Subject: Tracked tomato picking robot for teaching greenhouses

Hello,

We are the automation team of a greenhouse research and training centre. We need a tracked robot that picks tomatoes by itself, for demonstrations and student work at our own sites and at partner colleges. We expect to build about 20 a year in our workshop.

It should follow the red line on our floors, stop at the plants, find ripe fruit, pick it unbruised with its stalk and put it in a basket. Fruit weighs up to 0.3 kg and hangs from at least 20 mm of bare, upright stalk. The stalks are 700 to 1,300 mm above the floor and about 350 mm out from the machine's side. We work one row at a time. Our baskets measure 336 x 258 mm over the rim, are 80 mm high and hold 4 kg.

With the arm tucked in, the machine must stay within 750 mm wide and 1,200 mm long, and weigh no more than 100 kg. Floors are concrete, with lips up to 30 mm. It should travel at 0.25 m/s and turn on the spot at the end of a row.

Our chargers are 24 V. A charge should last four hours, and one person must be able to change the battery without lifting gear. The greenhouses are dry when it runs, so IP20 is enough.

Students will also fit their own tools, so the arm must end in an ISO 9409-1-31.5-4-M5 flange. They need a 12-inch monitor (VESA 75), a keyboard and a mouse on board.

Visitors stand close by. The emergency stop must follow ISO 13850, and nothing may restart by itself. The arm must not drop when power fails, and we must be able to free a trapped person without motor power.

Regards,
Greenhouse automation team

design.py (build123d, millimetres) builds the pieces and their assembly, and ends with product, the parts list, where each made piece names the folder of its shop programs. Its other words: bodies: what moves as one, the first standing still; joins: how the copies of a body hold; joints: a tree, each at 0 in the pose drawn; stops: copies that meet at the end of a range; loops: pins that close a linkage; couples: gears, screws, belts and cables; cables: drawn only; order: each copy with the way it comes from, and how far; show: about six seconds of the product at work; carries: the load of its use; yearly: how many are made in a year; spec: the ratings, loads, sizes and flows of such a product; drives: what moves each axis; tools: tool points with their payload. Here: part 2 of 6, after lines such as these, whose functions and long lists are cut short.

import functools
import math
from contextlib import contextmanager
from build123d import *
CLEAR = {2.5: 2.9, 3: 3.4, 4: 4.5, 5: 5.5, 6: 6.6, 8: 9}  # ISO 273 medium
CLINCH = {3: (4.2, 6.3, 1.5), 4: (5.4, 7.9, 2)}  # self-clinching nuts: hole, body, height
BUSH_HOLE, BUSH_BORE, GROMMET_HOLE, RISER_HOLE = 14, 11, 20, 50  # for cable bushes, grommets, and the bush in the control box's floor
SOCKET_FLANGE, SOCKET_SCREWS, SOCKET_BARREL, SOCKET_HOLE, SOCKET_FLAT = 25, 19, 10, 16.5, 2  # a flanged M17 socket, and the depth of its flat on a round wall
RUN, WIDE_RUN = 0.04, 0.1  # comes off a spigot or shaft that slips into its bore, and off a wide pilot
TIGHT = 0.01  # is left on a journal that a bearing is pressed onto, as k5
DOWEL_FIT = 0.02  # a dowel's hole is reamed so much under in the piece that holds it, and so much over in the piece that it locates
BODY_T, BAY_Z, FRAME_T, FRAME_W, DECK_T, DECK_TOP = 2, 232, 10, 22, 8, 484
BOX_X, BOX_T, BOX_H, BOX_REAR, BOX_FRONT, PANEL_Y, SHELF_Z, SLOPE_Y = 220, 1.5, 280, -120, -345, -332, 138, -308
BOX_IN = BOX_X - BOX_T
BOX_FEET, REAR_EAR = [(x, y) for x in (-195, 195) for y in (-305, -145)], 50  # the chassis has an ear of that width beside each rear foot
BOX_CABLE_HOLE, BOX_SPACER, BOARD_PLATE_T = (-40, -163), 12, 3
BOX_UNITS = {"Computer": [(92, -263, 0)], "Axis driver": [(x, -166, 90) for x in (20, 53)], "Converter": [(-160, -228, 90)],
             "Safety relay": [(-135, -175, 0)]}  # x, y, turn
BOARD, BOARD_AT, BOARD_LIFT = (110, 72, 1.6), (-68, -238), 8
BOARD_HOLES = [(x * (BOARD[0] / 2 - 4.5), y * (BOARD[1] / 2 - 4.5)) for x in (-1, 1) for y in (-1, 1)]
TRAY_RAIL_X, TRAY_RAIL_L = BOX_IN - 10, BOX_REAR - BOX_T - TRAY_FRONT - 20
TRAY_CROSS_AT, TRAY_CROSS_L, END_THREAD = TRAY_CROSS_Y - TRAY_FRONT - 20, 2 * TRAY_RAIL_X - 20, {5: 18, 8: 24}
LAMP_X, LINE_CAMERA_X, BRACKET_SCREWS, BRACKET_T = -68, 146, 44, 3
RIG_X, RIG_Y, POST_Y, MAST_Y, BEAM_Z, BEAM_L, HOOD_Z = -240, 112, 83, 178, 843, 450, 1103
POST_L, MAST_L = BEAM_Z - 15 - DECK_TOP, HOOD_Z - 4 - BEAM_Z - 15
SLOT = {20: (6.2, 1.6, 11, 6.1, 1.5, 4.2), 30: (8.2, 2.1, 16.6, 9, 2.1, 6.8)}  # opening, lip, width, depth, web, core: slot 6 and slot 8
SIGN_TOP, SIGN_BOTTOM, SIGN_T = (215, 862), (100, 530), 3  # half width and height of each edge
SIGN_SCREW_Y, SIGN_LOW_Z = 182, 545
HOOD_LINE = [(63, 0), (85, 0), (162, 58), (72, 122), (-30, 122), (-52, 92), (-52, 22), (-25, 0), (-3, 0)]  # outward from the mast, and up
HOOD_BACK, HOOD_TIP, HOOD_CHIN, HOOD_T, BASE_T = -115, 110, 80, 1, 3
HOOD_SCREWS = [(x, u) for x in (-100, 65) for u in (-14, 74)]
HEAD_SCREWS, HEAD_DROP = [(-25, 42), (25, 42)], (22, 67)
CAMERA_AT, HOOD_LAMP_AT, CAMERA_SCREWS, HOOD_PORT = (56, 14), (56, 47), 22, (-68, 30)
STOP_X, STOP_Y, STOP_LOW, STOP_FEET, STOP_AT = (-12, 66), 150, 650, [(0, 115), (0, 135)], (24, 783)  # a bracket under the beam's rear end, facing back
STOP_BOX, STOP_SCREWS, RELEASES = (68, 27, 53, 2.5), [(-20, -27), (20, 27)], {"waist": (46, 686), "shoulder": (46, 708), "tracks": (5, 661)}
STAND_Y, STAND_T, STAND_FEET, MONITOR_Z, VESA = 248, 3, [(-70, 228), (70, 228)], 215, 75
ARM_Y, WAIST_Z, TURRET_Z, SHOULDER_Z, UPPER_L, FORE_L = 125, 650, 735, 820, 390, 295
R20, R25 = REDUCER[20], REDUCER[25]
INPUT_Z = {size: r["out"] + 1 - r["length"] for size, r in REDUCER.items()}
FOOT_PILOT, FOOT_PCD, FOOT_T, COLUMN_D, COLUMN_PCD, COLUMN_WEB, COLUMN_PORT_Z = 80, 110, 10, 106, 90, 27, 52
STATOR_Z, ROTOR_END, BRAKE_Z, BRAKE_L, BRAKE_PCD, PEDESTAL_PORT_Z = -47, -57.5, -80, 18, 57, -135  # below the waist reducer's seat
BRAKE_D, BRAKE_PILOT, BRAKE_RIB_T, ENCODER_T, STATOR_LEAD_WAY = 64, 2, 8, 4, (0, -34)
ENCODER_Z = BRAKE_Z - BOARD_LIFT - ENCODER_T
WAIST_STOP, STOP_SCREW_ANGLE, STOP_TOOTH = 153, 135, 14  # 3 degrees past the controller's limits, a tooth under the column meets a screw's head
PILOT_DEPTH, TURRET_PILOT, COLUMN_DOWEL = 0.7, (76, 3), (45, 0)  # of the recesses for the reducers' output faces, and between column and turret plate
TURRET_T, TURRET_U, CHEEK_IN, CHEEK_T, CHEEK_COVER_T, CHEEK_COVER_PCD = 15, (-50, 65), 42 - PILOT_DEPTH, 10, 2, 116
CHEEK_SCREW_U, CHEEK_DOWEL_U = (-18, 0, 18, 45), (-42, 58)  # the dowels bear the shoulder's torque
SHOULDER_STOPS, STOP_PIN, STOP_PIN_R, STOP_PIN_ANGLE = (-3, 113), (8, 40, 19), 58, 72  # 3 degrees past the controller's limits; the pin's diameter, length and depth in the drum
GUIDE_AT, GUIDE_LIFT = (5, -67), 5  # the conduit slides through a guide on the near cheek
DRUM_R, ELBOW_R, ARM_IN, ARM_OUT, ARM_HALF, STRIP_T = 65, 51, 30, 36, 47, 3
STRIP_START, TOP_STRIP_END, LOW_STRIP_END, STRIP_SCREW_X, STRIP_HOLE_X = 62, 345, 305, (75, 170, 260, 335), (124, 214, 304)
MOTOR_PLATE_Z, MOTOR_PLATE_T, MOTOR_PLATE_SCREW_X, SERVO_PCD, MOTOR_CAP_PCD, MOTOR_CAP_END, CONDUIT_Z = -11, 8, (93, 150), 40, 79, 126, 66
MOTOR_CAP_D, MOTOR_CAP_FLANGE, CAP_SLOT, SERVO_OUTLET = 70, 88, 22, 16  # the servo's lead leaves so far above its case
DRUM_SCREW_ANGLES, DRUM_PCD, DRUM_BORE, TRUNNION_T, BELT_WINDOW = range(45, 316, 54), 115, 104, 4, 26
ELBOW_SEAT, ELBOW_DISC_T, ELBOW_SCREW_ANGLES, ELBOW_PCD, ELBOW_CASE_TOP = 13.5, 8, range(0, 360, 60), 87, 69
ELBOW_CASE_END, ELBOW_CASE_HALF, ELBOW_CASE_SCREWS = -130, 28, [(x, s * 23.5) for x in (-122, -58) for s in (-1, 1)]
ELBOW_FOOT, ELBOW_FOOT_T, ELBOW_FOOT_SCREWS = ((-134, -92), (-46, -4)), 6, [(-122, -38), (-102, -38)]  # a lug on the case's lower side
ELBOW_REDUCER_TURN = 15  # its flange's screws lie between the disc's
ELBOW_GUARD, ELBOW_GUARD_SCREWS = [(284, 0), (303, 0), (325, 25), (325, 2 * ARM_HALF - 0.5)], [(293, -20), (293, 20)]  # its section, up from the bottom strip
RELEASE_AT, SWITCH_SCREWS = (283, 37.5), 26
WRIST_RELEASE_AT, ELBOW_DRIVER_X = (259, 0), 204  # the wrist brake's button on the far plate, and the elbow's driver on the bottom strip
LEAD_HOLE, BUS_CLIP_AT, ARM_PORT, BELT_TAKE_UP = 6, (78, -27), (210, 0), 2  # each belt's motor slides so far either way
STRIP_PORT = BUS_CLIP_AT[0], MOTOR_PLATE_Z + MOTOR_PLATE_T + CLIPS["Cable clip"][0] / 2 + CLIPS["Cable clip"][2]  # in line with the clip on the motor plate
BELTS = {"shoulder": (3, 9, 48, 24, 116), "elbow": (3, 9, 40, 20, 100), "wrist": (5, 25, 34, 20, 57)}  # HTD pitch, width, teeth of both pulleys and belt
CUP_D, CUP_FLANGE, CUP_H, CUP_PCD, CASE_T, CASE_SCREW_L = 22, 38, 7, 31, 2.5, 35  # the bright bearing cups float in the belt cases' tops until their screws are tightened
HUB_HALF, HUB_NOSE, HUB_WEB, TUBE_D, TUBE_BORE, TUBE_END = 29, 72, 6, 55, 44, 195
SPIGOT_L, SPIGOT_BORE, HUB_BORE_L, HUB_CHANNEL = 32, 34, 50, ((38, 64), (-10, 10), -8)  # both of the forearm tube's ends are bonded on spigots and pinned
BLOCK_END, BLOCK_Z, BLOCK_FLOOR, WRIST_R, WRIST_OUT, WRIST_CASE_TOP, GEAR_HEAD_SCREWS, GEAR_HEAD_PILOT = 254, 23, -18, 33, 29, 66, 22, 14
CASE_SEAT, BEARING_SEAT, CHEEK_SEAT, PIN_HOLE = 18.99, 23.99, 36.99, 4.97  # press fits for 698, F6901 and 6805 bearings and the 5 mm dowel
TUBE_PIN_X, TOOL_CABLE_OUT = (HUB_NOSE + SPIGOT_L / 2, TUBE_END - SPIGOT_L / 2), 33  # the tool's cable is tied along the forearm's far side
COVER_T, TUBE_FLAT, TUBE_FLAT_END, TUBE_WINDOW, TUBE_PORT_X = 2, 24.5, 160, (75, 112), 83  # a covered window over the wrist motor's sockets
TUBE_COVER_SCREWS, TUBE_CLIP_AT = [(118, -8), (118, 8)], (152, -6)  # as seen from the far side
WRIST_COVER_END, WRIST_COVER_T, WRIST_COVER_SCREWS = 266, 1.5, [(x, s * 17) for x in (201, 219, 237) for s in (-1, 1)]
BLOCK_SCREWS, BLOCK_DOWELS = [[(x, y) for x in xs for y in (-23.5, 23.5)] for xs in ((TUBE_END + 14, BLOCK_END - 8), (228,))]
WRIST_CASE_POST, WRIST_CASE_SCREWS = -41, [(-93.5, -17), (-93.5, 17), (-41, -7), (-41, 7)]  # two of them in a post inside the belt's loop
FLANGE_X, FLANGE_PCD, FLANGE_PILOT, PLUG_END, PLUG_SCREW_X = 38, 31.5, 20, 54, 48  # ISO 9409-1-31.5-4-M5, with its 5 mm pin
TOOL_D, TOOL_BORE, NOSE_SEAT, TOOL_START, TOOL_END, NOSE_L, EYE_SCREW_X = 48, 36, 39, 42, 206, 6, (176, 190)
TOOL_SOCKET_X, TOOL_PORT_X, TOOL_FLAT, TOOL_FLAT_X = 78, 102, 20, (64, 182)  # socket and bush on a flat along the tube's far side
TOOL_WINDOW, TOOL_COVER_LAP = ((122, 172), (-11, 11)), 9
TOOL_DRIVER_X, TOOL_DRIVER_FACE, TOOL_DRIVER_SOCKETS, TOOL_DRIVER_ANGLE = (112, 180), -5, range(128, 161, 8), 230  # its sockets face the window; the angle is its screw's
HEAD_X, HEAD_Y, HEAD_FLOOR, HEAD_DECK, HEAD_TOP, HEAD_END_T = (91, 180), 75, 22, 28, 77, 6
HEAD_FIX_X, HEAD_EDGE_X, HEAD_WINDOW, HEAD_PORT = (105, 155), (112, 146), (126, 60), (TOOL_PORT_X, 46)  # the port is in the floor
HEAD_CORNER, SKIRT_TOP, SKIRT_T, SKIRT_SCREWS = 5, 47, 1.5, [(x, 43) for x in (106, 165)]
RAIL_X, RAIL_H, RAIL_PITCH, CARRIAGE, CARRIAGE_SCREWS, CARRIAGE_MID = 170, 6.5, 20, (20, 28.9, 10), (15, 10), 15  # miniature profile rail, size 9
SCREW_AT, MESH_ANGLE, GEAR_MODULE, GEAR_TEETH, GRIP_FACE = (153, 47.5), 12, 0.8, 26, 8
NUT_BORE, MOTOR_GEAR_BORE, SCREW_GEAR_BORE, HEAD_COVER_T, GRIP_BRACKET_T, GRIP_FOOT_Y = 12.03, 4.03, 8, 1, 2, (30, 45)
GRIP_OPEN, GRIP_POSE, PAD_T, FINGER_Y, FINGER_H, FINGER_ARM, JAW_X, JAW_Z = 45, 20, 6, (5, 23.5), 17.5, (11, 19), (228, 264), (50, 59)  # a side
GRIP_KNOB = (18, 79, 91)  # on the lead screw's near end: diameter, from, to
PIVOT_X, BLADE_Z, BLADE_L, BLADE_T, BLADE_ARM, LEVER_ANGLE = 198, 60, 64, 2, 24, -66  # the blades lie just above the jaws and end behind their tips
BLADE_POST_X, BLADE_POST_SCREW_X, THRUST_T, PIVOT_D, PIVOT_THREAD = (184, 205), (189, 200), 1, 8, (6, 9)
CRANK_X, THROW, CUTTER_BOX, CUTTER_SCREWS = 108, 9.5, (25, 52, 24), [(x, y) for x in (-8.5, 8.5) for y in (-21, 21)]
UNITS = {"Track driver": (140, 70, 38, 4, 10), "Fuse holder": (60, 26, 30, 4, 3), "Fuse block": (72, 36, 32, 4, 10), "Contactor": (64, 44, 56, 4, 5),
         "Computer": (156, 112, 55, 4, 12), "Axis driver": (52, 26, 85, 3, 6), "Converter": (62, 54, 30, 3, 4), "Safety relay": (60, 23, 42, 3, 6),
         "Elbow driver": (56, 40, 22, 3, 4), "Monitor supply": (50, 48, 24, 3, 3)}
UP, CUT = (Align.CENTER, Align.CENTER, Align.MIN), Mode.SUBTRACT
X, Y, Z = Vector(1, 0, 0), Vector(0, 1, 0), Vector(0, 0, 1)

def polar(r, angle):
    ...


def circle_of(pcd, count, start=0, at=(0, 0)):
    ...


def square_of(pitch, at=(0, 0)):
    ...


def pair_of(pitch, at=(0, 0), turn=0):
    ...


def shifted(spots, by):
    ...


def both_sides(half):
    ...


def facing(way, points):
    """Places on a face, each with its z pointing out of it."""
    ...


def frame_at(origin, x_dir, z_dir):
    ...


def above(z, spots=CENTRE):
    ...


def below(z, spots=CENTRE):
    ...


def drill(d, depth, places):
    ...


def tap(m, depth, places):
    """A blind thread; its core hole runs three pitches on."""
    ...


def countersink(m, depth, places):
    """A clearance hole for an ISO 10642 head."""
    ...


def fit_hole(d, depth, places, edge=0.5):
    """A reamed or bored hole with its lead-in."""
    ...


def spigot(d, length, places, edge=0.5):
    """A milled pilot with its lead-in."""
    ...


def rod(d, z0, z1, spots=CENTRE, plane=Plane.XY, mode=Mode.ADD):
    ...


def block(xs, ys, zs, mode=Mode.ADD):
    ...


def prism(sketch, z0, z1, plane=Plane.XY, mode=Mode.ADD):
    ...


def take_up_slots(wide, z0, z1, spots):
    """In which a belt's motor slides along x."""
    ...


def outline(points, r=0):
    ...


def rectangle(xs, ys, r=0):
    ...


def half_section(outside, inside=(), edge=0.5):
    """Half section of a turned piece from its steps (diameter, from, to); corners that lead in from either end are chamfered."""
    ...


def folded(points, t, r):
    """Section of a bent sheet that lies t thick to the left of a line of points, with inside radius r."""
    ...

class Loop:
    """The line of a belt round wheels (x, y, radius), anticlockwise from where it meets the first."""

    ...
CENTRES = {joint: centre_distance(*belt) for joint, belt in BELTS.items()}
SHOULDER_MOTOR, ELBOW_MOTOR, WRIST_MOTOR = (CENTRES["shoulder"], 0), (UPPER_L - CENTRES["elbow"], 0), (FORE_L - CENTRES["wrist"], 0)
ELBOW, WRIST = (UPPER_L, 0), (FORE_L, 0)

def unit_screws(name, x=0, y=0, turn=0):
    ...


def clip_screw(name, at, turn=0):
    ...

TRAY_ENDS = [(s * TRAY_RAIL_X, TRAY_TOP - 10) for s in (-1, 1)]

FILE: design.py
def make_electronics_plate():
    t = BOARD_PLATE_T
    with BuildPart() as p:
        prism(rectangle((-205, 205), (PANEL_Y + 8, BOX_REAR - 8), 4), 0, t)
        drill(CLEAR[6], t, above(t, BOX_FEET))
        drill(RISER_HOLE, t, above(t, [BOX_CABLE_HOLE]))
        drill(3, t, above(t, shifted(BOARD_HOLES, BOARD_AT)))
        for name, spots in BOX_UNITS.items():
            drill(CLINCH[4][0] if UNITS[name][3] == 4 else 3, t, above(t, [s for at in spots for s in unit_screws(name, *at)]))
    return p.part


def make_io_board():
    with BuildPart() as p:
        Box(*BOARD, align=UP)
        drill(3.2, BOARD[2], above(BOARD[2], BOARD_HOLES))
    return p.part


def slot_outline(size):
    """The outline of a stock T-slot profile."""
    mouth, lip, wide, deep, web, _ = SLOT[size]
    h, flank = size / 2, size / 2 - web / math.sqrt(2)
    half = [(h - 1, 0), (mouth / 2, 0), (mouth / 2, lip), (wide / 2, lip), (wide / 2, flank - wide / 2), (flank - deep, deep)]
    side = [(-u, d - h) for u, d in half] + [(u, d - h) for u, d in half[::-1]]
    return [(x * c - y * s, x * s + y * c) for c, s in ((1, 0), (0, 1), (-1, 0), (0, -1)) for x, y in side]


def slot_profile(size, length):
    prism(outline(slot_outline(size)), 0, length)
    drill(SLOT[size][5], length, above(length))


def make_tray_rail():
    with BuildPart() as p:
        slot_profile(20, TRAY_RAIL_L)
        drill(5, END_THREAD[5], above(TRAY_RAIL_L) + below(0))
        drill(CLEAR[5], 20, facing(X, [(10, 0, TRAY_CROSS_AT)]))
    return p.part


def make_tray_front_rail():
    with BuildPart() as p:
        slot_profile(20, 2 * BOX_IN)
        drill(CLEAR[5], 20, facing(X, [(10, 0, BOX_IN + x) for x, _ in TRAY_ENDS]))
    return p.part


def make_tray_cross_rail():
    with BuildPart() as p:
        slot_profile(20, TRAY_CROSS_L)
        drill(5, END_THREAD[5], above(TRAY_CROSS_L) + below(0))
    return p.part


# ---------------------------------------------------------------- camera rig and monitor
def make_post():
    with BuildPart() as p:
        slot_profile(20, POST_L)
        drill(5, END_THREAD[5], above(POST_L))
    return p.part


def make_beam():
    with BuildPart() as p:
        slot_profile(30, BEAM_L)
        drill(CLEAR[5], 30, facing(X, [(15, 0, BEAM_L / 2 + y) for y in (-POST_Y, POST_Y)]))
        drill(CLEAR[8], 30, facing(X, [(15, 0, BEAM_L / 2 + y) for y in (-MAST_Y, MAST_Y)]))
    return p.part


def make_mast():
    with BuildPart() as p:
        slot_profile(30, MAST_L)
        drill(8, END_THREAD[8], below(0))
    return p.part


SIGN_SCREWS = [(y, BEAM_Z) for y in (-SIGN_SCREW_Y, 0, SIGN_SCREW_Y)] + [(y, SIGN_LOW_Z) for y in (-POST_Y, POST_Y)]


def make_sign():
    with BuildPart() as p:
        prism(outline(both_sides([SIGN_BOTTOM, SIGN_TOP]), 4), 0, SIGN_T)
        drill(CLEAR[5], SIGN_T, above(SIGN_T, SIGN_SCREWS))
    return p.part


def make_head_bracket():
    with BuildPart() as p:
        prism(folded([(60, -BASE_T), (15, -BASE_T), (15, -95)], BASE_T, BASE_T), -38, 38, Plane.YZ)
        drill(CLEAR[4], BASE_T, above(-BASE_T, HEAD_SCREWS))
        drill(CLEAR[5], BASE_T, facing(-Y, [(0, 15, -z) for z in HEAD_DROP]))
    return p.part


def make_hood_base():
    with BuildPart() as p:
        prism(rectangle((HOOD_BACK, HOOD_CHIN), (HOOD_LINE[-2][0], HOOD_LINE[1][0]), 3), -BASE_T, 0)
        drill(CLEAR[4], BASE_T, above(0, HOOD_SCREWS))
        drill(CLINCH[4][0], BASE_T, above(0, HEAD_SCREWS))
        drill(CLEAR[3], BASE_T, above(0, pair_of(CAMERA_SCREWS, CAMERA_AT) + pair_of(CAMERA_SCREWS, HOOD_LAMP_AT)))
        drill(GROMMET_HOLE, BASE_T, above(0, [HOOD_PORT]))
    return p.part


def make_rear_hood():
    """A faceted shade, open toward the crop, where its underside is cut back to a visor."""
    chin, tip = Vector(0, *HOOD_LINE[1]), Vector(0, *HOOD_LINE[2])
    facet = (tip - chin).length - 7
    with BuildPart() as p:
        prism(folded(HOOD_LINE, HOOD_T, HOOD_T), HOOD_BACK, HOOD_TIP, Plane.YZ)
        prism(outline([(HOOD_CHIN, -25), (HOOD_TIP + 5, -25), (HOOD_TIP + 5, facet), (HOOD_TIP, facet), (HOOD_CHIN, 3)]), -2, 18,
              Plane(origin=chin, x_dir=X, z_dir=X.cross(tip - chin)), CUT)
        drill(CLINCH[4][0], HOOD_T, below(0, HOOD_SCREWS))
    return p.part


def make_front_hood():
    return mirror(make_rear_hood(), Plane.XZ)


def make_hood_end():
    with BuildPart() as p:
        prism(outline(HOOD_LINE[1:-1], 2 * HOOD_T), 0, HOOD_T)
    return p.part


def on_stop_bracket(spots):
    return [Plane(origin=(x, STOP_Y, z), x_dir=-X, z_dir=Y).location for x, z in spots]


def make_stop_bracket():
    """Carries the emergency stop and three brake release buttons, behind the sign and away from the crop and the basket."""
    top, (station,) = BEAM_Z - 15, on_stop_bracket([STOP_AT])
    with BuildPart() as p:
        prism(folded([(STOP_Y, STOP_LOW), (STOP_Y, top), (STOP_FEET[0][1] - 10, top)], BRACKET_T, BRACKET_T), *STOP_X, Plane.YZ)
        drill(CLEAR[5], BRACKET_T, above(top, STOP_FEET))
        drill(CLINCH[4][0], BRACKET_T, [station * spot for spot in above(0, STOP_SCREWS)])
        drill(LEAD_HOLE, BRACKET_T, on_stop_bracket(RELEASES.values()))
        drill(3, BRACKET_T, on_stop_bracket([spot for at in RELEASES.values() for spot in pair_of(SWITCH_SCREWS, at)]))
    return p.part


SUPPLY_AT, STAND_WINDOW, MONITOR_SOCKETS = (-62, 208), ((-115, -48), (130, 160)), {"power": (-62, 145), "video": (-95, 145)}


def on_stand(spots):
    return [Plane(origin=(x, STAND_Y - STAND_T, z), x_dir=X, z_dir=-Y).location for x, z in spots]


def make_monitor_stand():
    with BuildPart() as p:
        prism(folded([(STAND_Y - 36, 0), (STAND_Y, 0), (STAND_Y, MONITOR_Z + 55)], STAND_T, STAND_T), -130, 130, Plane.YZ)
        drill(CLEAR[5], STAND_T, above(STAND_T, STAND_FEET))
        drill(CLEAR[4], STAND_T, on_stand(square_of(VESA, (0, MONITOR_Z))))
        drill(3, STAND_T, on_stand(unit_screws("Monitor supply", *SUPPLY_AT)))
        prism(rectangle(*STAND_WINDOW, 6), -STAND_Y, STAND_T - STAND_Y, Plane.XZ, CUT)
    return p.part


# ---------------------------------------------------------------- waist and turret; z counts from the waist reducer's seat
PEDESTAL_L = WAIST_Z - DECK_TOP
COLUMN_PORTS = {"shoulder": -14, "bus": 40}  # directions of the sockets for the conduit and for the arm's harness
PEDESTAL_D, LINER_HOLE, LINER_END = 96, 20, ENCODER_Z - 3


def round_port(d, angle, z):
    """A place on a round wall, with its x pointing up."""
    return Plane(origin=(*polar(d / 2, angle), z), x_dir=Z, z_dir=polar(1, angle)).location


def socket_screws(port, out=0):
    return [port * spot for spot in above(out, square_of(SOCKET_SCREWS))]


def socket_seat(port):
    """Flat, hole and threads for a flanged socket in a round wall."""
    with Locations(port):
        Box(SOCKET_FLANGE + 2, 2 * SOCKET_FLANGE, 2 * SOCKET_FLAT, align=UP, mode=CUT)
    drill(SOCKET_HOLE, 16, [port])
    tap(2.5, 6, socket_screws(port))


PEDESTAL_PORT, STOP_SCREW = round_port(PEDESTAL_D - 2 * SOCKET_FLAT, -90, PEDESTAL_PORT_Z), round_port(PEDESTAL_D, STOP_SCREW_ANGLE, -STOP_TOOTH / 2)
BRAKE_SCREWS, ENCODER_SCREWS = circle_of(BRAKE_PCD, 3), circle_of(BRAKE_PCD, 3, 60)
(STATOR_WAY,), STATOR_WAY_L = below(BRAKE_Z + BRAKE_L - BRAKE_PILOT, [STATOR_LEAD_WAY]), 14  # through the rib, beside the brake


def make_pedestal():
    """Arm foot: 80 pilot and six M6 on 110. Stator and reducer go in from above; brake and encoder are screwed under a rib, and come out through the foot."""
    foot, seat = -PEDESTAL_L, BRAKE_Z + BRAKE_L
    pilot, rib = seat - BRAKE_PILOT, seat + BRAKE_RIB_T
    with BuildPart() as p:
        revolve(half_section([(FOOT_PILOT, foot - 4, foot), (128, foot, foot + FOOT_T), (PEDESTAL_D, foot + FOOT_T, 0)],
                             [(75, foot - 4, pilot), (BRAKE_D, pilot, seat), (50, seat, rib), (67, rib, STATOR_Z), (70, STATOR_Z, -27), (R20["body"], -27, 0)]), Axis.Z)
        drill(CLEAR[6], FOOT_T, above(foot + FOOT_T, circle_of(FOOT_PCD, 6)))
        tap(3, 10, above(0, circle_of(R20["pcd"], 12)))
        drill(3, BRAKE_RIB_T, below(seat, BRAKE_SCREWS))
        drill(LEAD_HOLE, STATOR_WAY_L, [STATOR_WAY])
        with Locations(STATOR_WAY * below(-STATOR_WAY_L)[0]):
            Cone(LEAD_HOLE / 2, 0, 0.3 * LEAD_HOLE, align=UP, mode=CUT)  # the drill's point
        socket_seat(PEDESTAL_PORT)
        drill(8, 13, [STOP_SCREW])
    return p.part


def make_rotor_hub():
    end = INPUT_Z[20]
    with BuildPart() as p:
        revolve(half_section([(40 - RUN, ENCODER_Z, STATOR_Z + 11), (44, STATOR_Z + 11, end + 4)],
                             [(35, ENCODER_Z, ROTOR_END), (R20["bore"], ROTOR_END, end), (R20["end"], end, end + 4)]), Axis.Z)
        drill(CLEAR[3], end - ROTOR_END, below(ROTOR_END, circle_of(R20["in_pcd"], 6)))
    return p.part


def make_cable_liner():
    """Keeps the cables off the spinning hollow shaft; a barb catches under the column's web."""
    end, catch, top, hole, bore = LINER_END, R20["out"] + 2, COLUMN_WEB + 3, LINER_HOLE / 2, 8.5
    half = [(bore, end), (hole - 0.25, end), (hole - 0.25, catch - 3), (hole + 0.3, catch - 0.8), (hole + 0.3, catch), (hole - 0.05, catch), (hole - 0.05, COLUMN_WEB),
            (14, COLUMN_WEB), (14, top), (bore, top)]
    with BuildPart() as p:
        revolve(Plane.XZ * outline(half), Axis.Z)
    return p.part


def column_port(name):
    return round_port(COLUMN_D - 2 * SOCKET_FLAT, COLUMN_PORTS[name], COLUMN_PORT_Z)


def make_column():
    """Turns with the arm; its skirt shrouds the reducer's flange, and one tooth of it hangs down to the stop screw."""
    top, face, middle, half = TURRET_Z - WAIST_Z, R20["out"], STOP_SCREW_ANGLE + 180, 180 - WAIST_STOP
    apex = polar(CAP_HEAD[8][0] / 2 / math.sin(math.radians(half)), middle)
    with BuildPart() as p:
        revolve(half_section([(COLUMN_D, -STOP_TOOTH, top)], [(PEDESTAL_D + 2, -STOP_TOOTH, face - PILOT_DEPTH), (R20["face"] + RUN, face - PILOT_DEPTH, face),
                                                              (R20["shaft"] + 2, face, face + 2), (LINER_HOLE, face + 2, COLUMN_WEB), (TURRET_PILOT[0], COLUMN_WEB, top)]), Axis.Z)
        with BuildSketch() as rim:
            Circle(COLUMN_D)
            add(outline(shifted([(0, 0), polar(60, middle - half), polar(60, middle + half)], apex)), mode=CUT)
        prism(rim.sketch, -STOP_TOOTH, 2, mode=CUT)
        drill(CLEAR[4], COLUMN_WEB - face, above(COLUMN_WEB, circle_of(R20["out_pcd"], R20["out_n"])))
        tap(6, 14, above(top, circle_of(COLUMN_PCD, 4, 45)))
        fit_hole(5 - DOWEL_FIT, 9, above(top, [COLUMN_DOWEL]))
        for name in COLUMN_PORTS:
            socket_seat(column_port(name))
    return p.part


def on_turret_edge(s, us):
    return facing(Y * s, [(u, s * CHEEK_IN, TURRET_T / 2) for u in us])


def make_turret_plate():
    with BuildPart() as p:
        block(TURRET_U, (-CHEEK_IN, CHEEK_IN), (0, TURRET_T))
        spigot(TURRET_PILOT[0] - WIDE_RUN, TURRET_PILOT[1], below(0))
        drill(CLEAR[6], TURRET_T, above(TURRET_T, circle_of(COLUMN_PCD, 4, 45)))
        fit_hole(5 + DOWEL_FIT, TURRET_T, below(0, [COLUMN_DOWEL]))
        for s in (-1, 1):
            tap(5, 12, on_turret_edge(s, CHEEK_SCREW_U))
            fit_hole(6 - DOWEL_FIT, 12, on_turret_edge(s, CHEEK_DOWEL_U))
    return p.part


CHEEK_SCREWS, CHEEK_DOWELS = [[(u, TURRET_Z + TURRET_T / 2 - SHOULDER_Z) for u in us] for us in (CHEEK_SCREW_U, CHEEK_DOWEL_U)]


def cheek_outline():
    with BuildSketch() as s:
        Circle(DRUM_R)
        add(rectangle(TURRET_U, (TURRET_Z - SHOULDER_Z, 0)))
        fillet(s.vertices().filter_by_position(Axis.Y, -60, -10), 8)
    return s.sketch


def make_near_cheek():
    """Holds the shoulder reducer's output still, in a recess that is bored in one set-up with the dowels' holes."""
    with BuildPart() as p:
        prism(cheek_outline(), 0, CHEEK_T)
        drill(R25["shaft"] + 3, CHEEK_T, above(CHEEK_T))
        fit_hole(R25["face"] + RUN, PILOT_DEPTH, below(0), 0.3)
        fit_hole(6 + DOWEL_FIT, CHEEK_T, below(0, CHEEK_DOWELS))
        countersink(4, CHEEK_T, above(CHEEK_T, circle_of(R25["out_pcd"], R25["out_n"])))
        countersink(5, CHEEK_T, above(CHEEK_T, CHEEK_SCREWS))
        drill(3, CHEEK_T, above(CHEEK_T, circle_of(CHEEK_COVER_PCD, 6)))
        drill(5, CHEEK_T, above(CHEEK_T, clip_screw("Conduit guide", GUIDE_AT)))
    return p.part


def make_far_cheek():
    """Carries the 6805 support bearing, in a seat that is bored in one set-up with the dowels' holes.
    Its rim is cut away where the drum's stop pin runs; the cut's round ends are the shoulder's stops, and bear 2.6 kN at the drive's peak."""
    play = 0.3
    low, high = [STOP_PIN_ANGLE + stop + s * math.degrees(play / STOP_PIN_R) for s, stop in zip((1, -1), SHOULDER_STOPS)]
    with BuildPart() as p:
        prism(cheek_outline(), 0, CHEEK_T)
        with BuildSketch() as way:
            add(outline([(0, 0), *[polar(2 * DRUM_R, a) for a in (low, (low + high) / 2, high)]]))
            Circle(STOP_PIN_R - STOP_PIN[0] / 2 - play, mode=CUT)
            with Locations(polar(STOP_PIN_R, low), polar(STOP_PIN_R, high)):
                Circle(STOP_PIN[0] / 2 + play)
        prism(way.sketch, 0, CHEEK_T, mode=CUT)
        fit_hole(CHEEK_SEAT, 7, above(CHEEK_T))
        fit_hole(6 + DOWEL_FIT, CHEEK_T, above(CHEEK_T, CHEEK_DOWELS))
        drill(31, CHEEK_T, above(CHEEK_T))
        countersink(5, CHEEK_T, below(0, CHEEK_SCREWS))
    return p.part


def make_cheek_cover():
    with BuildPart() as p:
        Cylinder(DRUM_R, CHEEK_COVER_T, align=UP)
        drill(CLEAR[3], CHEEK_COVER_T, above(CHEEK_COVER_T, circle_of(CHEEK_COVER_PCD, 6)))
    return p.part


# ---------------------------------------------------------------- upper arm
SHOULDER_SEAT = ARM_IN - R25["flange"]
DRUM_SCREWS = [polar(DRUM_PCD / 2, a) for a in DRUM_SCREW_ANGLES]
ELBOW_SCREWS = [polar(ELBOW_PCD / 2, a) for a in ELBOW_SCREW_ANGLES]
ELBOW_BORE, SERVO_PILOT, CAP_ANGLE = R20["body"] + RUN, 22, 200  # the shoulder servo's outlet and the conduit point toward the shoulder
SHOULDER_SERVO_SCREWS, ELBOW_SERVO_SCREWS = circle_of(SERVO_PCD, 4, 45 + CAP_ANGLE, SHOULDER_MOTOR), circle_of(SERVO_PCD, 4, 45, ELBOW_MOTOR)
STOP_PIN_AT, BUS_CLIP_SCREW = polar(STOP_PIN_R, STOP_PIN_ANGLE), clip_screw("Cable clip", BUS_CLIP_AT)
ELBOW_FLANGE_SCREWS = circle_of(R20["pcd"], 12, ELBOW_REDUCER_TURN)
STRIP_SCREWS = {1: STRIP_SCREW_X, -1: STRIP_SCREW_X[:-1]}  # top and bottom


def motor_cap_screws(turn=0, at=(0, 0)):
    return circle_of(MOTOR_CAP_PCD, 6, 30 + turn, at)


def arm_plate():
    with BuildSketch() as s:
        Circle(DRUM_R)
        add(rectangle((0, UPPER_L), (-ARM_HALF, ARM_HALF)))
        with Locations(ELBOW):
            Circle(ELBOW_R)
        fillet(s.vertices().filter_by_position(Axis.X, 20, UPPER_L - 5), 20)
    prism(s.sketch, 0, ARM_OUT - ARM_IN)
    for side, xs in STRIP_SCREWS.items():
        tap(3, 8, facing(Y * side, [(x, side * ARM_HALF, (ARM_OUT - ARM_IN) / 2) for x in xs]))


def make_near_arm_plate():
    t = ARM_OUT - ARM_IN
    with BuildPart() as p:
        arm_plate()
        drill(R25["body"] + 0.4, t, above(t))
        drill(CLEAR[4], t, above(t, circle_of(R25["pcd"], 12) + shifted(ELBOW_SCREWS, ELBOW)))
        drill(60 + 2 * BELT_TAKE_UP, t, above(t, [SHOULDER_MOTOR]))
        drill(LEAD_HOLE, t, above(t, [RELEASE_AT]))
        drill(4, t, above(t, BUS_CLIP_SCREW))  # for a key to the cable clip's screw
        take_up_slots(SERVO_PILOT + 0.2, 0, t, [ELBOW_MOTOR])
        take_up_slots(CLEAR[4], 0, t, ELBOW_SERVO_SCREWS)
        fit_hole(ELBOW_BORE, t, below(0, [ELBOW]))
        drill(3, t, above(t, motor_cap_screws(CAP_ANGLE, SHOULDER_MOTOR) + shifted(ELBOW_CASE_SCREWS + ELBOW_FOOT_SCREWS, ELBOW) + pair_of(SWITCH_SCREWS, RELEASE_AT)))
    return p.part


def make_far_arm_plate():
    t = ARM_OUT - ARM_IN
    with BuildPart() as p:
        arm_plate()
        drill(DRUM_BORE + 0.4, t, above(t))
        drill(CLEAR[4], t, above(t, DRUM_SCREWS))
        drill(CLEAR[STOP_PIN[0]], t, above(t, [STOP_PIN_AT]))
        drill(BUSH_HOLE, t, above(t, [ARM_PORT, ELBOW]))
    return p.part


def strip(side, end):
    prism(rectangle((STRIP_START, end), (-ARM_OUT - 1, ARM_OUT + 1), 2), 0, STRIP_T)
    drill(CLEAR[3], STRIP_T, above(STRIP_T, [(x, s * (ARM_IN + ARM_OUT) / 2) for x in STRIP_SCREWS[side] for s in (-1, 1)]))
    take_up_slots(CLEAR[4], 0, STRIP_T, [(x, -side * (MOTOR_PLATE_Z + MOTOR_PLATE_T / 2)) for x in MOTOR_PLATE_SCREW_X])  # for the motor plate


def make_top_strip():
    with BuildPart() as p:
        strip(1, TOP_STRIP_END)
        drill(10, STRIP_T, above(STRIP_T, [spot for x in STRIP_HOLE_X for spot in [(x, 0), *circle_of(26, 6, 0, (x, 0))]]))  # too small for a finger
    return p.part


def make_bottom_strip():
    with BuildPart() as p:
        strip(-1, LOW_STRIP_END)
        drill(BUSH_HOLE, STRIP_T, above(STRIP_T, [STRIP_PORT]))  # the arm's harness comes in here
        drill(3, STRIP_T, above(STRIP_T, unit_screws("Elbow driver", ELBOW_DRIVER_X) + ELBOW_GUARD_SCREWS))
    return p.part


def make_elbow_guard():
    """Closes the arm between the elbow's servo and the forearm's hub; it leans back at its foot, where the folded forearm comes by."""
    with BuildPart() as p:
        prism(folded(ELBOW_GUARD, COVER_T, COVER_T), 0.5 - ARM_IN, ARM_IN - 0.5, Plane.XZ)
        drill(CLEAR[3], COVER_T, above(COVER_T, ELBOW_GUARD_SCREWS))
    return p.part


def make_shoulder_drum():
    with BuildPart() as p:
        revolve(half_section([(2 * DRUM_R, -ARM_IN, ARM_IN)], [(DRUM_BORE, -ARM_IN, -2), (R25["body"], -2, SHOULDER_SEAT), (R25["od"] + 0.4, SHOULDER_SEAT, ARM_IN)]), Axis.Z)
        tap(4, 12, above(SHOULDER_SEAT, circle_of(R25["pcd"], 12)) + below(-ARM_IN, DRUM_SCREWS))
        fit_hole(STOP_PIN[0] - DOWEL_FIT, STOP_PIN[2] + 1, below(-ARM_IN, [STOP_PIN_AT]))
        block((30, DRUM_R + 1), (-BELT_WINDOW, BELT_WINDOW), (-ARM_IN, MOTOR_PLATE_Z), CUT)  # window for the belt
    return p.part


def make_trunnion():
    """Its spigot passes through the far plate into the drum's bore, so that its journal runs true with the reducer."""
    start, shoulder = ARM_IN - ARM_OUT - 3, CHEEK_IN - ARM_OUT
    with BuildPart() as p:
        revolve(half_section([(DRUM_BORE - WIDE_RUN, start, 0), (2 * DRUM_R - 2, 0, TRUNNION_T), (28, TRUNNION_T, shoulder), (25, shoulder, shoulder + 7)],
                             [(DRUM_BORE - 8, start, -3), (0, -3, shoulder + 7)]), Axis.Z)
        countersink(4, TRUNNION_T, above(TRUNNION_T, DRUM_SCREWS))
        fit_hole(STOP_PIN[0] + DOWEL_FIT, TRUNNION_T, above(TRUNNION_T, [polar(STOP_PIN_R, -STOP_PIN_ANGLE)]), 0.3)
    return p.part


def make_motor_plate():
    t = MOTOR_PLATE_T
    with BuildPart() as p:
        block((MOTOR_PLATE_SCREW_X[0] - 8, MOTOR_PLATE_SCREW_X[1] + 8), (-ARM_HALF, ARM_HALF), (0, t))
        drill(SERVO_PILOT + 0.2, t, above(t, [SHOULDER_MOTOR]))
        countersink(4, t, below(0, SHOULDER_SERVO_SCREWS))
        drill(4, t, above(t, BUS_CLIP_SCREW))
        for s in (-1, 1):
            tap(4, 10, facing(Y * s, [(x, s * ARM_HALF, t / 2) for x in MOTOR_PLATE_SCREW_X]))
    return p.part


def make_motor_cap():
    """A slot on its +x side, open at the flange, slides over the servo's terminal box."""
    with BuildPart() as p:
        revolve(half_section([(MOTOR_CAP_FLANGE, ARM_OUT, ARM_OUT + 4), (MOTOR_CAP_D, ARM_OUT + 4, MOTOR_CAP_END)],
                             [(MOTOR_CAP_D - 5, ARM_OUT, MOTOR_CAP_END - 4), (0, MOTOR_CAP_END - 4, MOTOR_CAP_END)], edge=0.8), Axis.Z)
        drill(CLEAR[3], 4, above(ARM_OUT + 4, motor_cap_screws()))
        prism(rectangle((-CAP_SLOT / 2, CAP_SLOT / 2), (0, CONDUIT_Z + CAP_SLOT / 2 + 2), 7.5), 20, MOTOR_CAP_FLANGE / 2, Plane.YZ, CUT)
    return p.part


def make_elbow_ring():
    """Seat of the elbow's reducer."""
    with BuildPart() as p:
        revolve(half_section([(R20["od"], ELBOW_SEAT, ARM_IN)], [(R20["body"], ELBOW_SEAT, ARM_IN)]), Axis.Z)
        drill(3, ARM_IN - ELBOW_SEAT, above(ARM_IN, ELBOW_FLANGE_SCREWS))
        drill(4, ARM_IN - ELBOW_SEAT, above(ARM_IN, ELBOW_SCREWS))
    return p.part


def make_elbow_disc():
    top, body_end = ARM_OUT + ELBOW_DISC_T, ELBOW_SEAT + R20["depth"] + 0.5
    with BuildPart() as p:
        revolve(half_section([(2 * ELBOW_R + 2, ARM_OUT, top)], [(R20["body"] + 0.2, ARM_OUT, body_end), (44, body_end, top)]), Axis.Z)
        drill(CLEAR[4], ELBOW_DISC_T, above(top, ELBOW_SCREWS))
    return p.part


def make_pulley_stub():
    """Carries the elbow's pulley in the belt case's 698 bearing."""
    with BuildPart() as p:
        revolve(half_section([(R20["bore"] - RUN, -3, 0), (35, 0, 2), (11, 2, 6), (8, 6, 12)]), Axis.Z)
        drill(CLEAR[3], 2, above(2, circle_of(R20["in_pcd"], 6)))
    return p.part


def make_bearing_cup():
    """Holds a 698 bearing against a shoulder."""
    with BuildPart() as p:
        revolve(half_section([(CUP_FLANGE, 0, CUP_H - CASE_T), (CUP_D, CUP_H - CASE_T, CUP_H)], [(CASE_SEAT, 0, 6), (16, 6, CUP_H)]), Axis.Z)
        drill(3, CUP_H - CASE_T, above(CUP_H - CASE_T, pair_of(CUP_PCD, turn=90)))
    return p.part


def belt_case_inside(joint, pocket, z0, z1, screws):
    """Pocket, counterbored screw holes, and room for two bearing cups; the motor's cup slides with it."""
    motor = (-CENTRES[joint], 0)
    prism(pocket, z0, z1 - CASE_T, mode=CUT)
    drill(CUP_D + 0.6, CASE_T, above(z1))
    drill(CLEAR[3], CASE_T, above(z1, pair_of(CUP_PCD, turn=90)))
    take_up_slots(CUP_D + 0.6, z1 - CASE_T, z1, [motor])
    take_up_slots(CLEAR[3], z1 - CASE_T, z1, pair_of(CUP_PCD, motor, 90))
    drill(CLEAR[3], z1 - z0, above(z1, screws))
    drill(6, z1 - case_screw_seat(z0), above(z1, screws))


def case_screw_seat(z0):
    return z0 + CASE_SCREW_L - 5.5

def make_elbow_case():
    with BuildPart() as p:
        with BuildSketch(Plane.XY.offset(ARM_OUT)):
            add(rectangle((ELBOW_CASE_END, 0), (-ELBOW_CASE_HALF, ELBOW_CASE_HALF)))
            Circle(ELBOW_CASE_HALF)
        extrude(amount=ELBOW_CASE_TOP - ARM_OUT)
        fillet(p.edges().filter_by(Axis.Z).group_by(Axis.X)[0], 4)
        with BuildSketch(Plane.XY.offset(ARM_OUT)):
            add([rectangle(*ELBOW_FOOT, 3), rectangle((ELBOW_CASE_END, 0), (-ELBOW_CASE_HALF, ELBOW_CASE_HALF), 4)])
            for blend in (7.5, -7.5):
                offset(amount=blend)
        extrude(amount=ELBOW_FOOT_T)
        drill(CLEAR[3], ELBOW_FOOT_T, below(ARM_OUT, ELBOW_FOOT_SCREWS))
        rod(2 * ELBOW_R + 2.6, ARM_OUT, ARM_OUT + ELBOW_DISC_T, mode=CUT)
        with BuildSketch(mode=Mode.PRIVATE) as pocket:
            add(rectangle((ELBOW_CASE_END + 3.5, 0), (-19.5, 19.5), 7.5))
            Circle(22.5)
        belt_case_inside("elbow", pocket.sketch, ARM_OUT, ELBOW_CASE_TOP, ELBOW_CASE_SCREWS)
    return p.part


# ---------------------------------------------------------------- forearm and wrist
ELBOW_FACE = ELBOW_SEAT - R20["out"]
HUB_SCREWS = circle_of(R20["out_pcd"], R20["out_n"], 22.5)


def radial(x, r):
    return [place for s in (-1, 1) for place in facing(Y * s, [(x, s * r, 0)])]


def make_forearm_hub():
    """Wraps round the elbow's reducer. The harness runs through its far pocket and a channel into the tube; the spigot is notched under the tube's window."""
    with BuildPart() as p:
        with BuildSketch(Plane.XY.offset(-HUB_HALF)) as s:
            Circle(ELBOW_R)
            add(rectangle((0, HUB_NOSE), (-HUB_HALF, HUB_HALF)))
            fillet(s.vertices().filter_by_position(Axis.X, 20, HUB_NOSE - 5), 12)
        extrude(amount=2 * HUB_HALF)
        spigot(TUBE_BORE - RUN, SPIGOT_L, facing(X, [(HUB_NOSE, 0, 0)]))
        drill(R20["od"] + 2, HUB_HALF - ELBOW_FACE - PILOT_DEPTH, above(HUB_HALF))
        fit_hole(R20["face"] + RUN, PILOT_DEPTH, above(ELBOW_FACE + PILOT_DEPTH), 0.3)
        drill(90, HUB_HALF + ELBOW_FACE - HUB_WEB, below(-HUB_HALF))
        drill(R20["shaft"] + 2, 2 * HUB_HALF, above(HUB_HALF))
        drill(CLEAR[4], HUB_WEB, above(ELBOW_FACE, HUB_SCREWS))
        drill(SPIGOT_BORE, HUB_BORE_L, facing(X, [(HUB_NOSE + SPIGOT_L, 0, 0)]))
        prism(rectangle(*HUB_CHANNEL[:2], 7.5), -HUB_HALF, HUB_CHANNEL[2], mode=CUT)
        prism(rectangle((TUBE_WINDOW[0], TUBE_END), HUB_CHANNEL[1], 7.5), -HUB_HALF, HUB_CHANNEL[2], mode=CUT)
        drill(4 - DOWEL_FIT, 6, radial(TUBE_PIN_X[0], TUBE_BORE / 2))
    return p.part


def on_flat(r, spots):
    """Places (along, across) on the flat far side of a tube whose z runs along it."""
    return [frame_at((r, -v, u), Z, X) for u, v in spots]


TUBE_CLIP_SCREW = clip_screw("Cable clip", TUBE_CLIP_AT, 90)


def make_forearm_tube():
    with BuildPart() as p:
        revolve(half_section([(TUBE_D, HUB_NOSE, TUBE_END)], [(TUBE_BORE, HUB_NOSE, TUBE_END)]), Axis.Z)
        for s in (-1, 1):
            drill(4 + DOWEL_FIT, 7, facing(Y * s, [(0, s * TUBE_D / 2, x) for x in TUBE_PIN_X]))
        block((TUBE_FLAT, TUBE_D), (-TUBE_D / 2, TUBE_D / 2), (HUB_NOSE, TUBE_FLAT_END), CUT)
        prism(rectangle(HUB_CHANNEL[1], TUBE_WINDOW, 7.5), 0, TUBE_FLAT, Plane.YZ, CUT)
        drill(3, 6, on_flat(TUBE_FLAT, TUBE_COVER_SCREWS))
        drill(4, 6, on_flat(TUBE_FLAT, TUBE_CLIP_SCREW))
    return p.part


def make_forearm_cover():
    """The tool's cable leaves by its bush, clear of the far arm plate's sweep, and is clamped on its other end."""
    with BuildPart() as p:
        prism(rectangle((HUB_NOSE + 1, TUBE_FLAT_END - 1), (-12, 12), 3), 0, COVER_T)
        drill(BUSH_HOLE, COVER_T, above(COVER_T, [(TUBE_PORT_X, 0)]))
        drill(CLEAR[3], COVER_T, above(COVER_T, TUBE_COVER_SCREWS))
        drill(CLEAR[4], COVER_T, above(COVER_T, TUBE_CLIP_SCREW))
    return p.part


WRIST_MOTOR_SCREWS = square_of(GEAR_HEAD_SCREWS, WRIST_MOTOR)
WRIST_COVERS = [frame_at((0, s * HUB_HALF, 0), X, Y * s) for s in (1, -1)]


def make_wrist_block():
    """Plugs into the tube; the wrist motor's bevel head slides on its floor."""
    with BuildPart() as p:
        block((TUBE_END, BLOCK_END), (-HUB_HALF, HUB_HALF), (-BLOCK_Z, BLOCK_Z))
        spigot(TUBE_BORE - RUN, SPIGOT_L, facing(-X, [(TUBE_END, 0, 0)]))
        prism(rectangle((TUBE_END + 7, BLOCK_END + 10), (-18.5, 18.5), 7.5), BLOCK_FLOOR, BLOCK_Z, mode=CUT)
        drill(SPIGOT_BORE, HUB_BORE_L, facing(-X, [(TUBE_END - SPIGOT_L, 0, 0)]))
        drill(4 - DOWEL_FIT, 6, radial(TUBE_PIN_X[1], TUBE_BORE / 2))
        take_up_slots(CLEAR[4], -BLOCK_Z, BLOCK_FLOOR, WRIST_MOTOR_SCREWS)
        tap(4, 10, above(BLOCK_Z, BLOCK_SCREWS) + below(-BLOCK_Z, BLOCK_SCREWS))
        fit_hole(4 - DOWEL_FIT, 8, above(BLOCK_Z, BLOCK_DOWELS) + below(-BLOCK_Z, BLOCK_DOWELS))
        tap(3, 6, [face * spot for face in WRIST_COVERS for spot in above(0, WRIST_COVER_SCREWS)])
    return p.part


def make_wrist_cover():
    """Closes the wrist between its plates, above and below."""
    with BuildPart() as p:
        prism(rectangle((TUBE_END + 1, WRIST_COVER_END), (-BLOCK_Z, BLOCK_Z), 2), 0, WRIST_COVER_T)
        drill(CLEAR[3], WRIST_COVER_T, above(WRIST_COVER_T, WRIST_COVER_SCREWS))
    return p.part


def wrist_plate():
    t = WRIST_OUT - BLOCK_Z
    with BuildSketch() as s:
        add(rectangle((TUBE_END + 0.5, FORE_L), (-HUB_HALF, HUB_HALF)))
        with Locations(WRIST):
            Circle(WRIST_R)
        fillet(s.vertices().filter_by_position(Axis.X, BLOCK_END, FORE_L), 12)
    prism(s.sketch, 0, t)
    fit_hole(BEARING_SEAT, t, below(0, [WRIST]), 0.3)
    fit_hole(4 + DOWEL_FIT, t, below(0, BLOCK_DOWELS))
    countersink(4, t, above(t, BLOCK_SCREWS))
    return t


def make_near_wrist_plate():
    with BuildPart() as p:
        t = wrist_plate()
        take_up_slots(GEAR_HEAD_PILOT + 0.4, 0, t, [WRIST_MOTOR])
        drill(3, t, above(t, shifted(WRIST_CASE_SCREWS, WRIST)))
    return p.part


def make_far_wrist_plate():
    with BuildPart() as p:
        t = wrist_plate()
        take_up_slots(CLEAR[4], 0, t, WRIST_MOTOR_SCREWS)
        drill(LEAD_HOLE, t, above(t, [WRIST_RELEASE_AT]))
        drill(3, t, above(t, pair_of(SWITCH_SCREWS, WRIST_RELEASE_AT, 90)))
    return p.part


def make_wrist_case():
    with BuildPart() as p:
        prism(Loop([(0, 0, WRIST_R), (-95.5, 18.5, 4), (-95.5, -18.5, 4)]).face(), WRIST_OUT, WRIST_CASE_TOP)
        with BuildSketch(mode=Mode.PRIVATE) as pocket:
            add(Loop([(0, 0, WRIST_R - 3.5), (-CENTRES["wrist"] - BELT_TAKE_UP, 0, CUP_FLANGE / 2 + 1)]).face())
            with Locations((WRIST_CASE_POST, 0)):
                SlotOverall(24, 10, rotation=90, mode=CUT)
        belt_case_inside("wrist", pocket.sketch, WRIST_OUT, WRIST_CASE_TOP, WRIST_CASE_SCREWS)
    return p.part


WRIST_PULLEY_Z, TOOL_HUB_R, TOOL_HUB_Z, TOOL_HUB_BORE = WRIST_OUT + 1.5, 28, BLOCK_Z - 1.5, 12.03


def make_wrist_shaft():
    end = WRIST_PULLEY_Z + BELTS["wrist"][1] + 2
    with BuildPart() as p:
        revolve(half_section([(12 + TIGHT, 1.5 - WRIST_OUT, WRIST_PULLEY_Z), (10, WRIST_PULLEY_Z, end), (8 - RUN / 2, end, WRIST_CASE_TOP - 1)], edge=0.3), Axis.Z)
        block((4, 6), (-5, 5), (WRIST_PULLEY_Z, end), CUT)  # flat for the pulley
        drill(5, 14, facing(Y, [(0, 7, 0)]))
    return p.part


FLANGE_SCREWS, FLANGE_PIN = circle_of(FLANGE_PCD, 4, 45), facing(X, [(FLANGE_X, FLANGE_PCD / 2, 0)])


def make_tool_hub():
    with BuildPart() as p:
        with BuildSketch(Plane.XY.offset(1 - TOOL_HUB_Z)) as s:
            Circle(TOOL_HUB_R)
            add(rectangle((0, FLANGE_X), (-21, 21)))
            fillet(s.vertices().filter_by_position(Axis.X, 5, FLANGE_X - 5), 12)
        extrude(amount=2 * TOOL_HUB_Z - 2)
        rod(15, -TOOL_HUB_Z, TOOL_HUB_Z)  # bears on the inner rings only
        fit_hole(TOOL_HUB_BORE, 2 * TOOL_HUB_Z, above(TOOL_HUB_Z), 0.3)
        drill(PIN_HOLE, 2 * TOOL_HUB_R, facing(Y, [(0, TOOL_HUB_R, 0)]))
        fit_hole(FLANGE_PILOT, 5, facing(X, [(FLANGE_X, 0, 0)]))
        fit_hole(5 - DOWEL_FIT, 7, FLANGE_PIN)
        tap(5, 12, facing(X, [(FLANGE_X, y, z) for y, z in FLANGE_SCREWS]))
    return p.part


# ---------------------------------------------------------------- tool
def plug_places(r):
    return [place for a in range(0, 360, 90) for place in facing(Vector(polar(1, a)), [(*polar(r, a), PLUG_SCREW_X)])]


def make_tool_plug():
    with BuildPart() as p:
        revolve(half_section([(FLANGE_PILOT - RUN, FLANGE_X - 4, FLANGE_X), (TOOL_D, FLANGE_X, TOOL_START), (42 - RUN, TOOL_START, PLUG_END)]), Axis.Z)
        drill(CLEAR[5], PLUG_END - FLANGE_X, above(PLUG_END, FLANGE_SCREWS))
        fit_hole(5 + DOWEL_FIT, 5, below(FLANGE_X, [(0, FLANGE_PCD / 2)]))
        tap(4, 9, plug_places(21))
    return p.part


TOOL_COVER_SCREWS = [(x + s * TOOL_COVER_LAP / 2, y) for s, x in zip((-1, 1), TOOL_WINDOW[0]) for y in (-9, 9)]
TOOL_SEAT, TOOL_PORT = on_flat(TOOL_FLAT, [(TOOL_SOCKET_X, 0), (TOOL_PORT_X, 0)])


def tool_driver_screw(d):
    return [round_port(d, TOOL_DRIVER_ANGLE, sum(TOOL_DRIVER_X) / 2)]


def make_tool_tube():
    """z runs along the tube, and y is up."""
    with BuildPart() as p:
        revolve(half_section([(TOOL_D, TOOL_START, TOOL_END)], [(42, TOOL_START, PLUG_END + 8), (TOOL_BORE, PLUG_END + 8, TOOL_END - 11), (NOSE_SEAT, TOOL_END - 11, TOOL_END)]), Axis.Z)
        block((-15, 15), (HEAD_FLOOR, TOOL_D), (HEAD_X[0] - 2, TOOL_END), CUT)  # seat of the head
        drill(CLEAR[4], 4, plug_places(TOOL_D / 2))
        drill(4, 5, facing(Y, [(0, HEAD_FLOOR, x) for x in HEAD_FIX_X]))
        drill(3, 7, facing(-Y, [(0, -TOOL_D / 2, x) for x in EYE_SCREW_X]))
        drill(CLEAR[3], 7, tool_driver_screw(TOOL_D))
        block((TOOL_FLAT, TOOL_D), (-15, 15), TOOL_FLAT_X, CUT)  # with all that is cut in it
        prism(rectangle(*TOOL_WINDOW[::-1], 7.5), 0, TOOL_FLAT, Plane.YZ, CUT)
        drill(SOCKET_HOLE, 7, [TOOL_SEAT])
        drill(2.5, 7, socket_screws(TOOL_SEAT))
        drill(BUSH_HOLE, 7, [TOOL_PORT])
        drill(3, 7, on_flat(TOOL_FLAT, TOOL_COVER_SCREWS))
    return p.part


def make_tool_cover():
    """Closes the window through which the driver's five leads are plugged in."""
    (x0, x1), (y0, y1) = TOOL_WINDOW
    with BuildPart() as p:
        prism(rectangle((x0 - TOOL_COVER_LAP, x1 + TOOL_COVER_LAP), (y0 - 2, y1 + 2), 3), 0, COVER_T)
        drill(CLEAR[3], COVER_T, above(COVER_T, TOOL_COVER_SCREWS))
    return p.part


def make_tool_nose():
    with BuildPart() as p:
        revolve(half_section([(NOSE_SEAT + 0.08, -10, 0), (TOOL_D + 2, 0, NOSE_L)], [(18, -10, NOSE_L)], edge=0.8), Axis.Z)
    return p.part


HEAD_EDGE_SCREWS = [(x, s * (HEAD_Y - HEAD_END_T / 2)) for x in HEAD_EDGE_X for s in (-1, 1)]
BLADE_POST_SCREWS, RAIL_SCREW_Y = [(x, 0) for x in BLADE_POST_SCREW_X], [(k - 3.5) * RAIL_PITCH for k in range(8)]
GRIP_MOTOR_X, GRIP_MOTOR_Z = GRIP_MOTOR_AT = shifted([polar(-GEAR_MODULE * GEAR_TEETH, MESH_ANGLE)], SCREW_AT)[0]
GRIP_FOOT_SCREWS, CARRIAGE_TOP = [(GRIP_MOTOR_X, y) for y in GRIP_FOOT_Y], HEAD_DECK + CARRIAGE[2]


def make_head_floor():
    (x0, x1), t = HEAD_X, HEAD_DECK - HEAD_FLOOR
    half = [(x0, -HEAD_Y), (x1, -HEAD_Y), (x1, -12), (BLADE_POST_X[1], -12)]
    with BuildPart() as p:
        prism(outline(half + [(x, -y) for x, y in half[::-1]], 2), 0, t)
        countersink(4, t, above(t, [(x, 0) for x in HEAD_FIX_X]))
        drill(CLEAR[3], t, above(t, HEAD_EDGE_SCREWS + GRIP_FOOT_SCREWS))
        countersink(4, t, below(0, BLADE_POST_SCREWS))
        drill(3, t, above(t, [(RAIL_X, y) for y in RAIL_SCREW_Y] + shifted(CUTTER_SCREWS, (CRANK_X, 0))))
        drill(BUSH_HOLE, t, above(t, [HEAD_PORT]))
    return p.part


def make_blade_post():
    top = BLADE_Z - THRUST_T
    with BuildPart() as p:
        prism(rectangle(BLADE_POST_X, (-9, 9), 2), HEAD_DECK, top)
        tap(4, 9, below(HEAD_DECK, BLADE_POST_SCREWS))
        tap(PIVOT_THREAD[0], PIVOT_THREAD[1] + 2, above(top, [(PIVOT_X, 0)]))
    return p.part


def head_end(inner_face):
    """Its front corner is cut away for the rail and the carriage; the lead screw's bush goes in from its inner face."""
    t, x0, x1, notch_x, notch_z = HEAD_END_T, HEAD_X[0] + 1, HEAD_X[1] - 1, RAIL_X - CARRIAGE[0] / 2 - 1, CARRIAGE_TOP + 1
    with BuildSketch() as s:
        Polygon((x0, HEAD_DECK), (notch_x, HEAD_DECK), (notch_x, notch_z), (x1, notch_z), (x1, HEAD_TOP), (x0, HEAD_TOP), align=None)
        fillet(s.vertices().group_by(Axis.Y)[-1], HEAD_CORNER + 0.5)
    prism(s.sketch, 0, t)
    drill(3, t, above(t, SKIRT_SCREWS))
    fit_hole(7, t, inner_face)
    for way, z in ((-Y, HEAD_DECK), (Y, HEAD_TOP)):
        tap(3, 6, facing(way, [(x, z, t / 2) for x in HEAD_EDGE_X]))
    return t


def make_near_head_end():
    with BuildPart() as p:
        t = head_end(below(0, [SCREW_AT]))
        with BuildSketch():
            with Locations(HEAD_WINDOW):
                SlotOverall(22, 14, rotation=90)
        extrude(amount=t, mode=CUT)
    return p.part


def make_far_head_end():
    with BuildPart() as p:
        head_end(above(HEAD_END_T, [SCREW_AT]))
    return p.part


def make_head_cover():
    (x0, x1), top = HEAD_X, HEAD_TOP + HEAD_COVER_T
    with BuildPart() as p:
        prism(folded([(x1 - HEAD_CORNER, top), (x0, top), (x0, HEAD_DECK + 0.5)], HEAD_COVER_T, HEAD_CORNER), -HEAD_Y, HEAD_Y, Plane.XZ)
        drill(CLEAR[3], HEAD_COVER_T, above(top, HEAD_EDGE_SCREWS))
    return p.part


def make_head_skirt():
    """Closes the rail's end on each side of the head."""
    with BuildPart() as p:
        with BuildSketch() as s:
            add(rectangle(HEAD_X, (HEAD_FLOOR, SKIRT_TOP)))
            chamfer(s.vertices().group_by(Axis.Y)[0], 6)
        extrude(amount=SKIRT_T)
        drill(CLEAR[3], SKIRT_T, above(SKIRT_T, SKIRT_SCREWS))
        drill(7, SKIRT_T, above(SKIRT_T, [SCREW_AT]))  # notch for the lead screw's end
    return p.part


GRIP_MOTOR_SCREWS = circle_of(17, 4, 45, GRIP_MOTOR_AT)


def make_grip_bracket():
    t = GRIP_BRACKET_T
    face = GRIP_FACE - t
    with BuildPart() as p:
        prism(folded([(face, GRIP_MOTOR_Z + 11), (face, HEAD_DECK), (52, HEAD_DECK)], t, t), GRIP_MOTOR_X - 10.5, GRIP_MOTOR_X + 10.5, Plane.YZ)
        drill(12.1, t, facing(-Y, [(GRIP_MOTOR_X, face, GRIP_MOTOR_Z)]))
        drill(CLEAR[2.5], t, facing(-Y, [(x, face, z) for x, z in GRIP_MOTOR_SCREWS]))
        drill(3, t, below(HEAD_DECK, GRIP_FOOT_SCREWS))
    return p.part


GEAR_W, GEAR_HUB_D, GEAR_SEAT, BACKLASH = 6, 12, 9, 0.04


def gear_teeth():
    pitch = GEAR_MODULE * GEAR_TEETH / 2
    base, tip, root = pitch * math.cos(math.radians(20)), pitch + GEAR_MODULE, pitch - 1.25 * GEAR_MODULE
    involute = lambda r: math.tan(a := math.acos(min(base / r, 1))) - a
    half = lambda r: math.degrees((math.pi * GEAR_MODULE / 2 - BACKLASH) / (2 * pitch) + involute(pitch) - involute(r))
    step = 360 / GEAR_TEETH
    with BuildSketch() as teeth:
        with BuildLine():
            for a in (k * step for k in range(GEAR_TEETH)):
                for s in (-1, 1):
                    Line(polar(root, a + s * half(base)), polar(base, a + s * half(base)))
                    ThreePointArc(*[polar(r, a + s * half(r)) for r in (base, pitch, tip)])
                ThreePointArc(*[polar(tip, a + s * half(tip)) for s in (-1, 0, 1)])
                ThreePointArc(polar(root, a + half(base)), polar(root, a + step / 2), polar(root, a + step - half(base)))
        make_face()
    prism(teeth.sketch, 0, GEAR_W)


def make_motor_gear():
    with BuildPart() as p:
        gear_teeth()
        rod(GEAR_HUB_D, GEAR_W, 2 * GEAR_W)
        drill(MOTOR_GEAR_BORE, 2 * GEAR_W, above(2 * GEAR_W))
        drill(3, GEAR_HUB_D / 2, facing(X, [(GEAR_HUB_D / 2, 0, 1.5 * GEAR_W)]))
    return p.part


def make_grip_knob():
    """Opens the jaws by hand."""
    d, start, end = GRIP_KNOB
    with BuildPart() as p:
        revolve(half_section([(d, 0, end - start)], [(5, 0, end - start)]), Axis.Z)
        drill(3, d / 2, facing(X, [(d / 2, 0, (end - start) / 2)]))
    return p.part


def make_screw_gear():
    """Its bore has a flat, as the lead screw's seat has."""
    with BuildPart() as p:
        gear_teeth()
        with BuildSketch():
            Circle(GEAR_SEAT / 2 + RUN)
            split(bisect_by=Plane.YZ.offset(SCREW_GEAR_BORE / 2 + RUN), keep=Keep.BOTTOM)
        extrude(amount=GEAR_W, mode=CUT)
    return p.part


CARRIAGE_SPOTS = [(u * CARRIAGE_SCREWS[0] / 2, v * CARRIAGE_SCREWS[1] / 2) for u in (-1, 1) for v in (-1, 1)]


def finger_screws(s):
    return facing(Y, [(RAIL_X + u, CARRIAGE_TOP + FINGER_H, s * (CARRIAGE_MID + v)) for u, v in CARRIAGE_SPOTS])
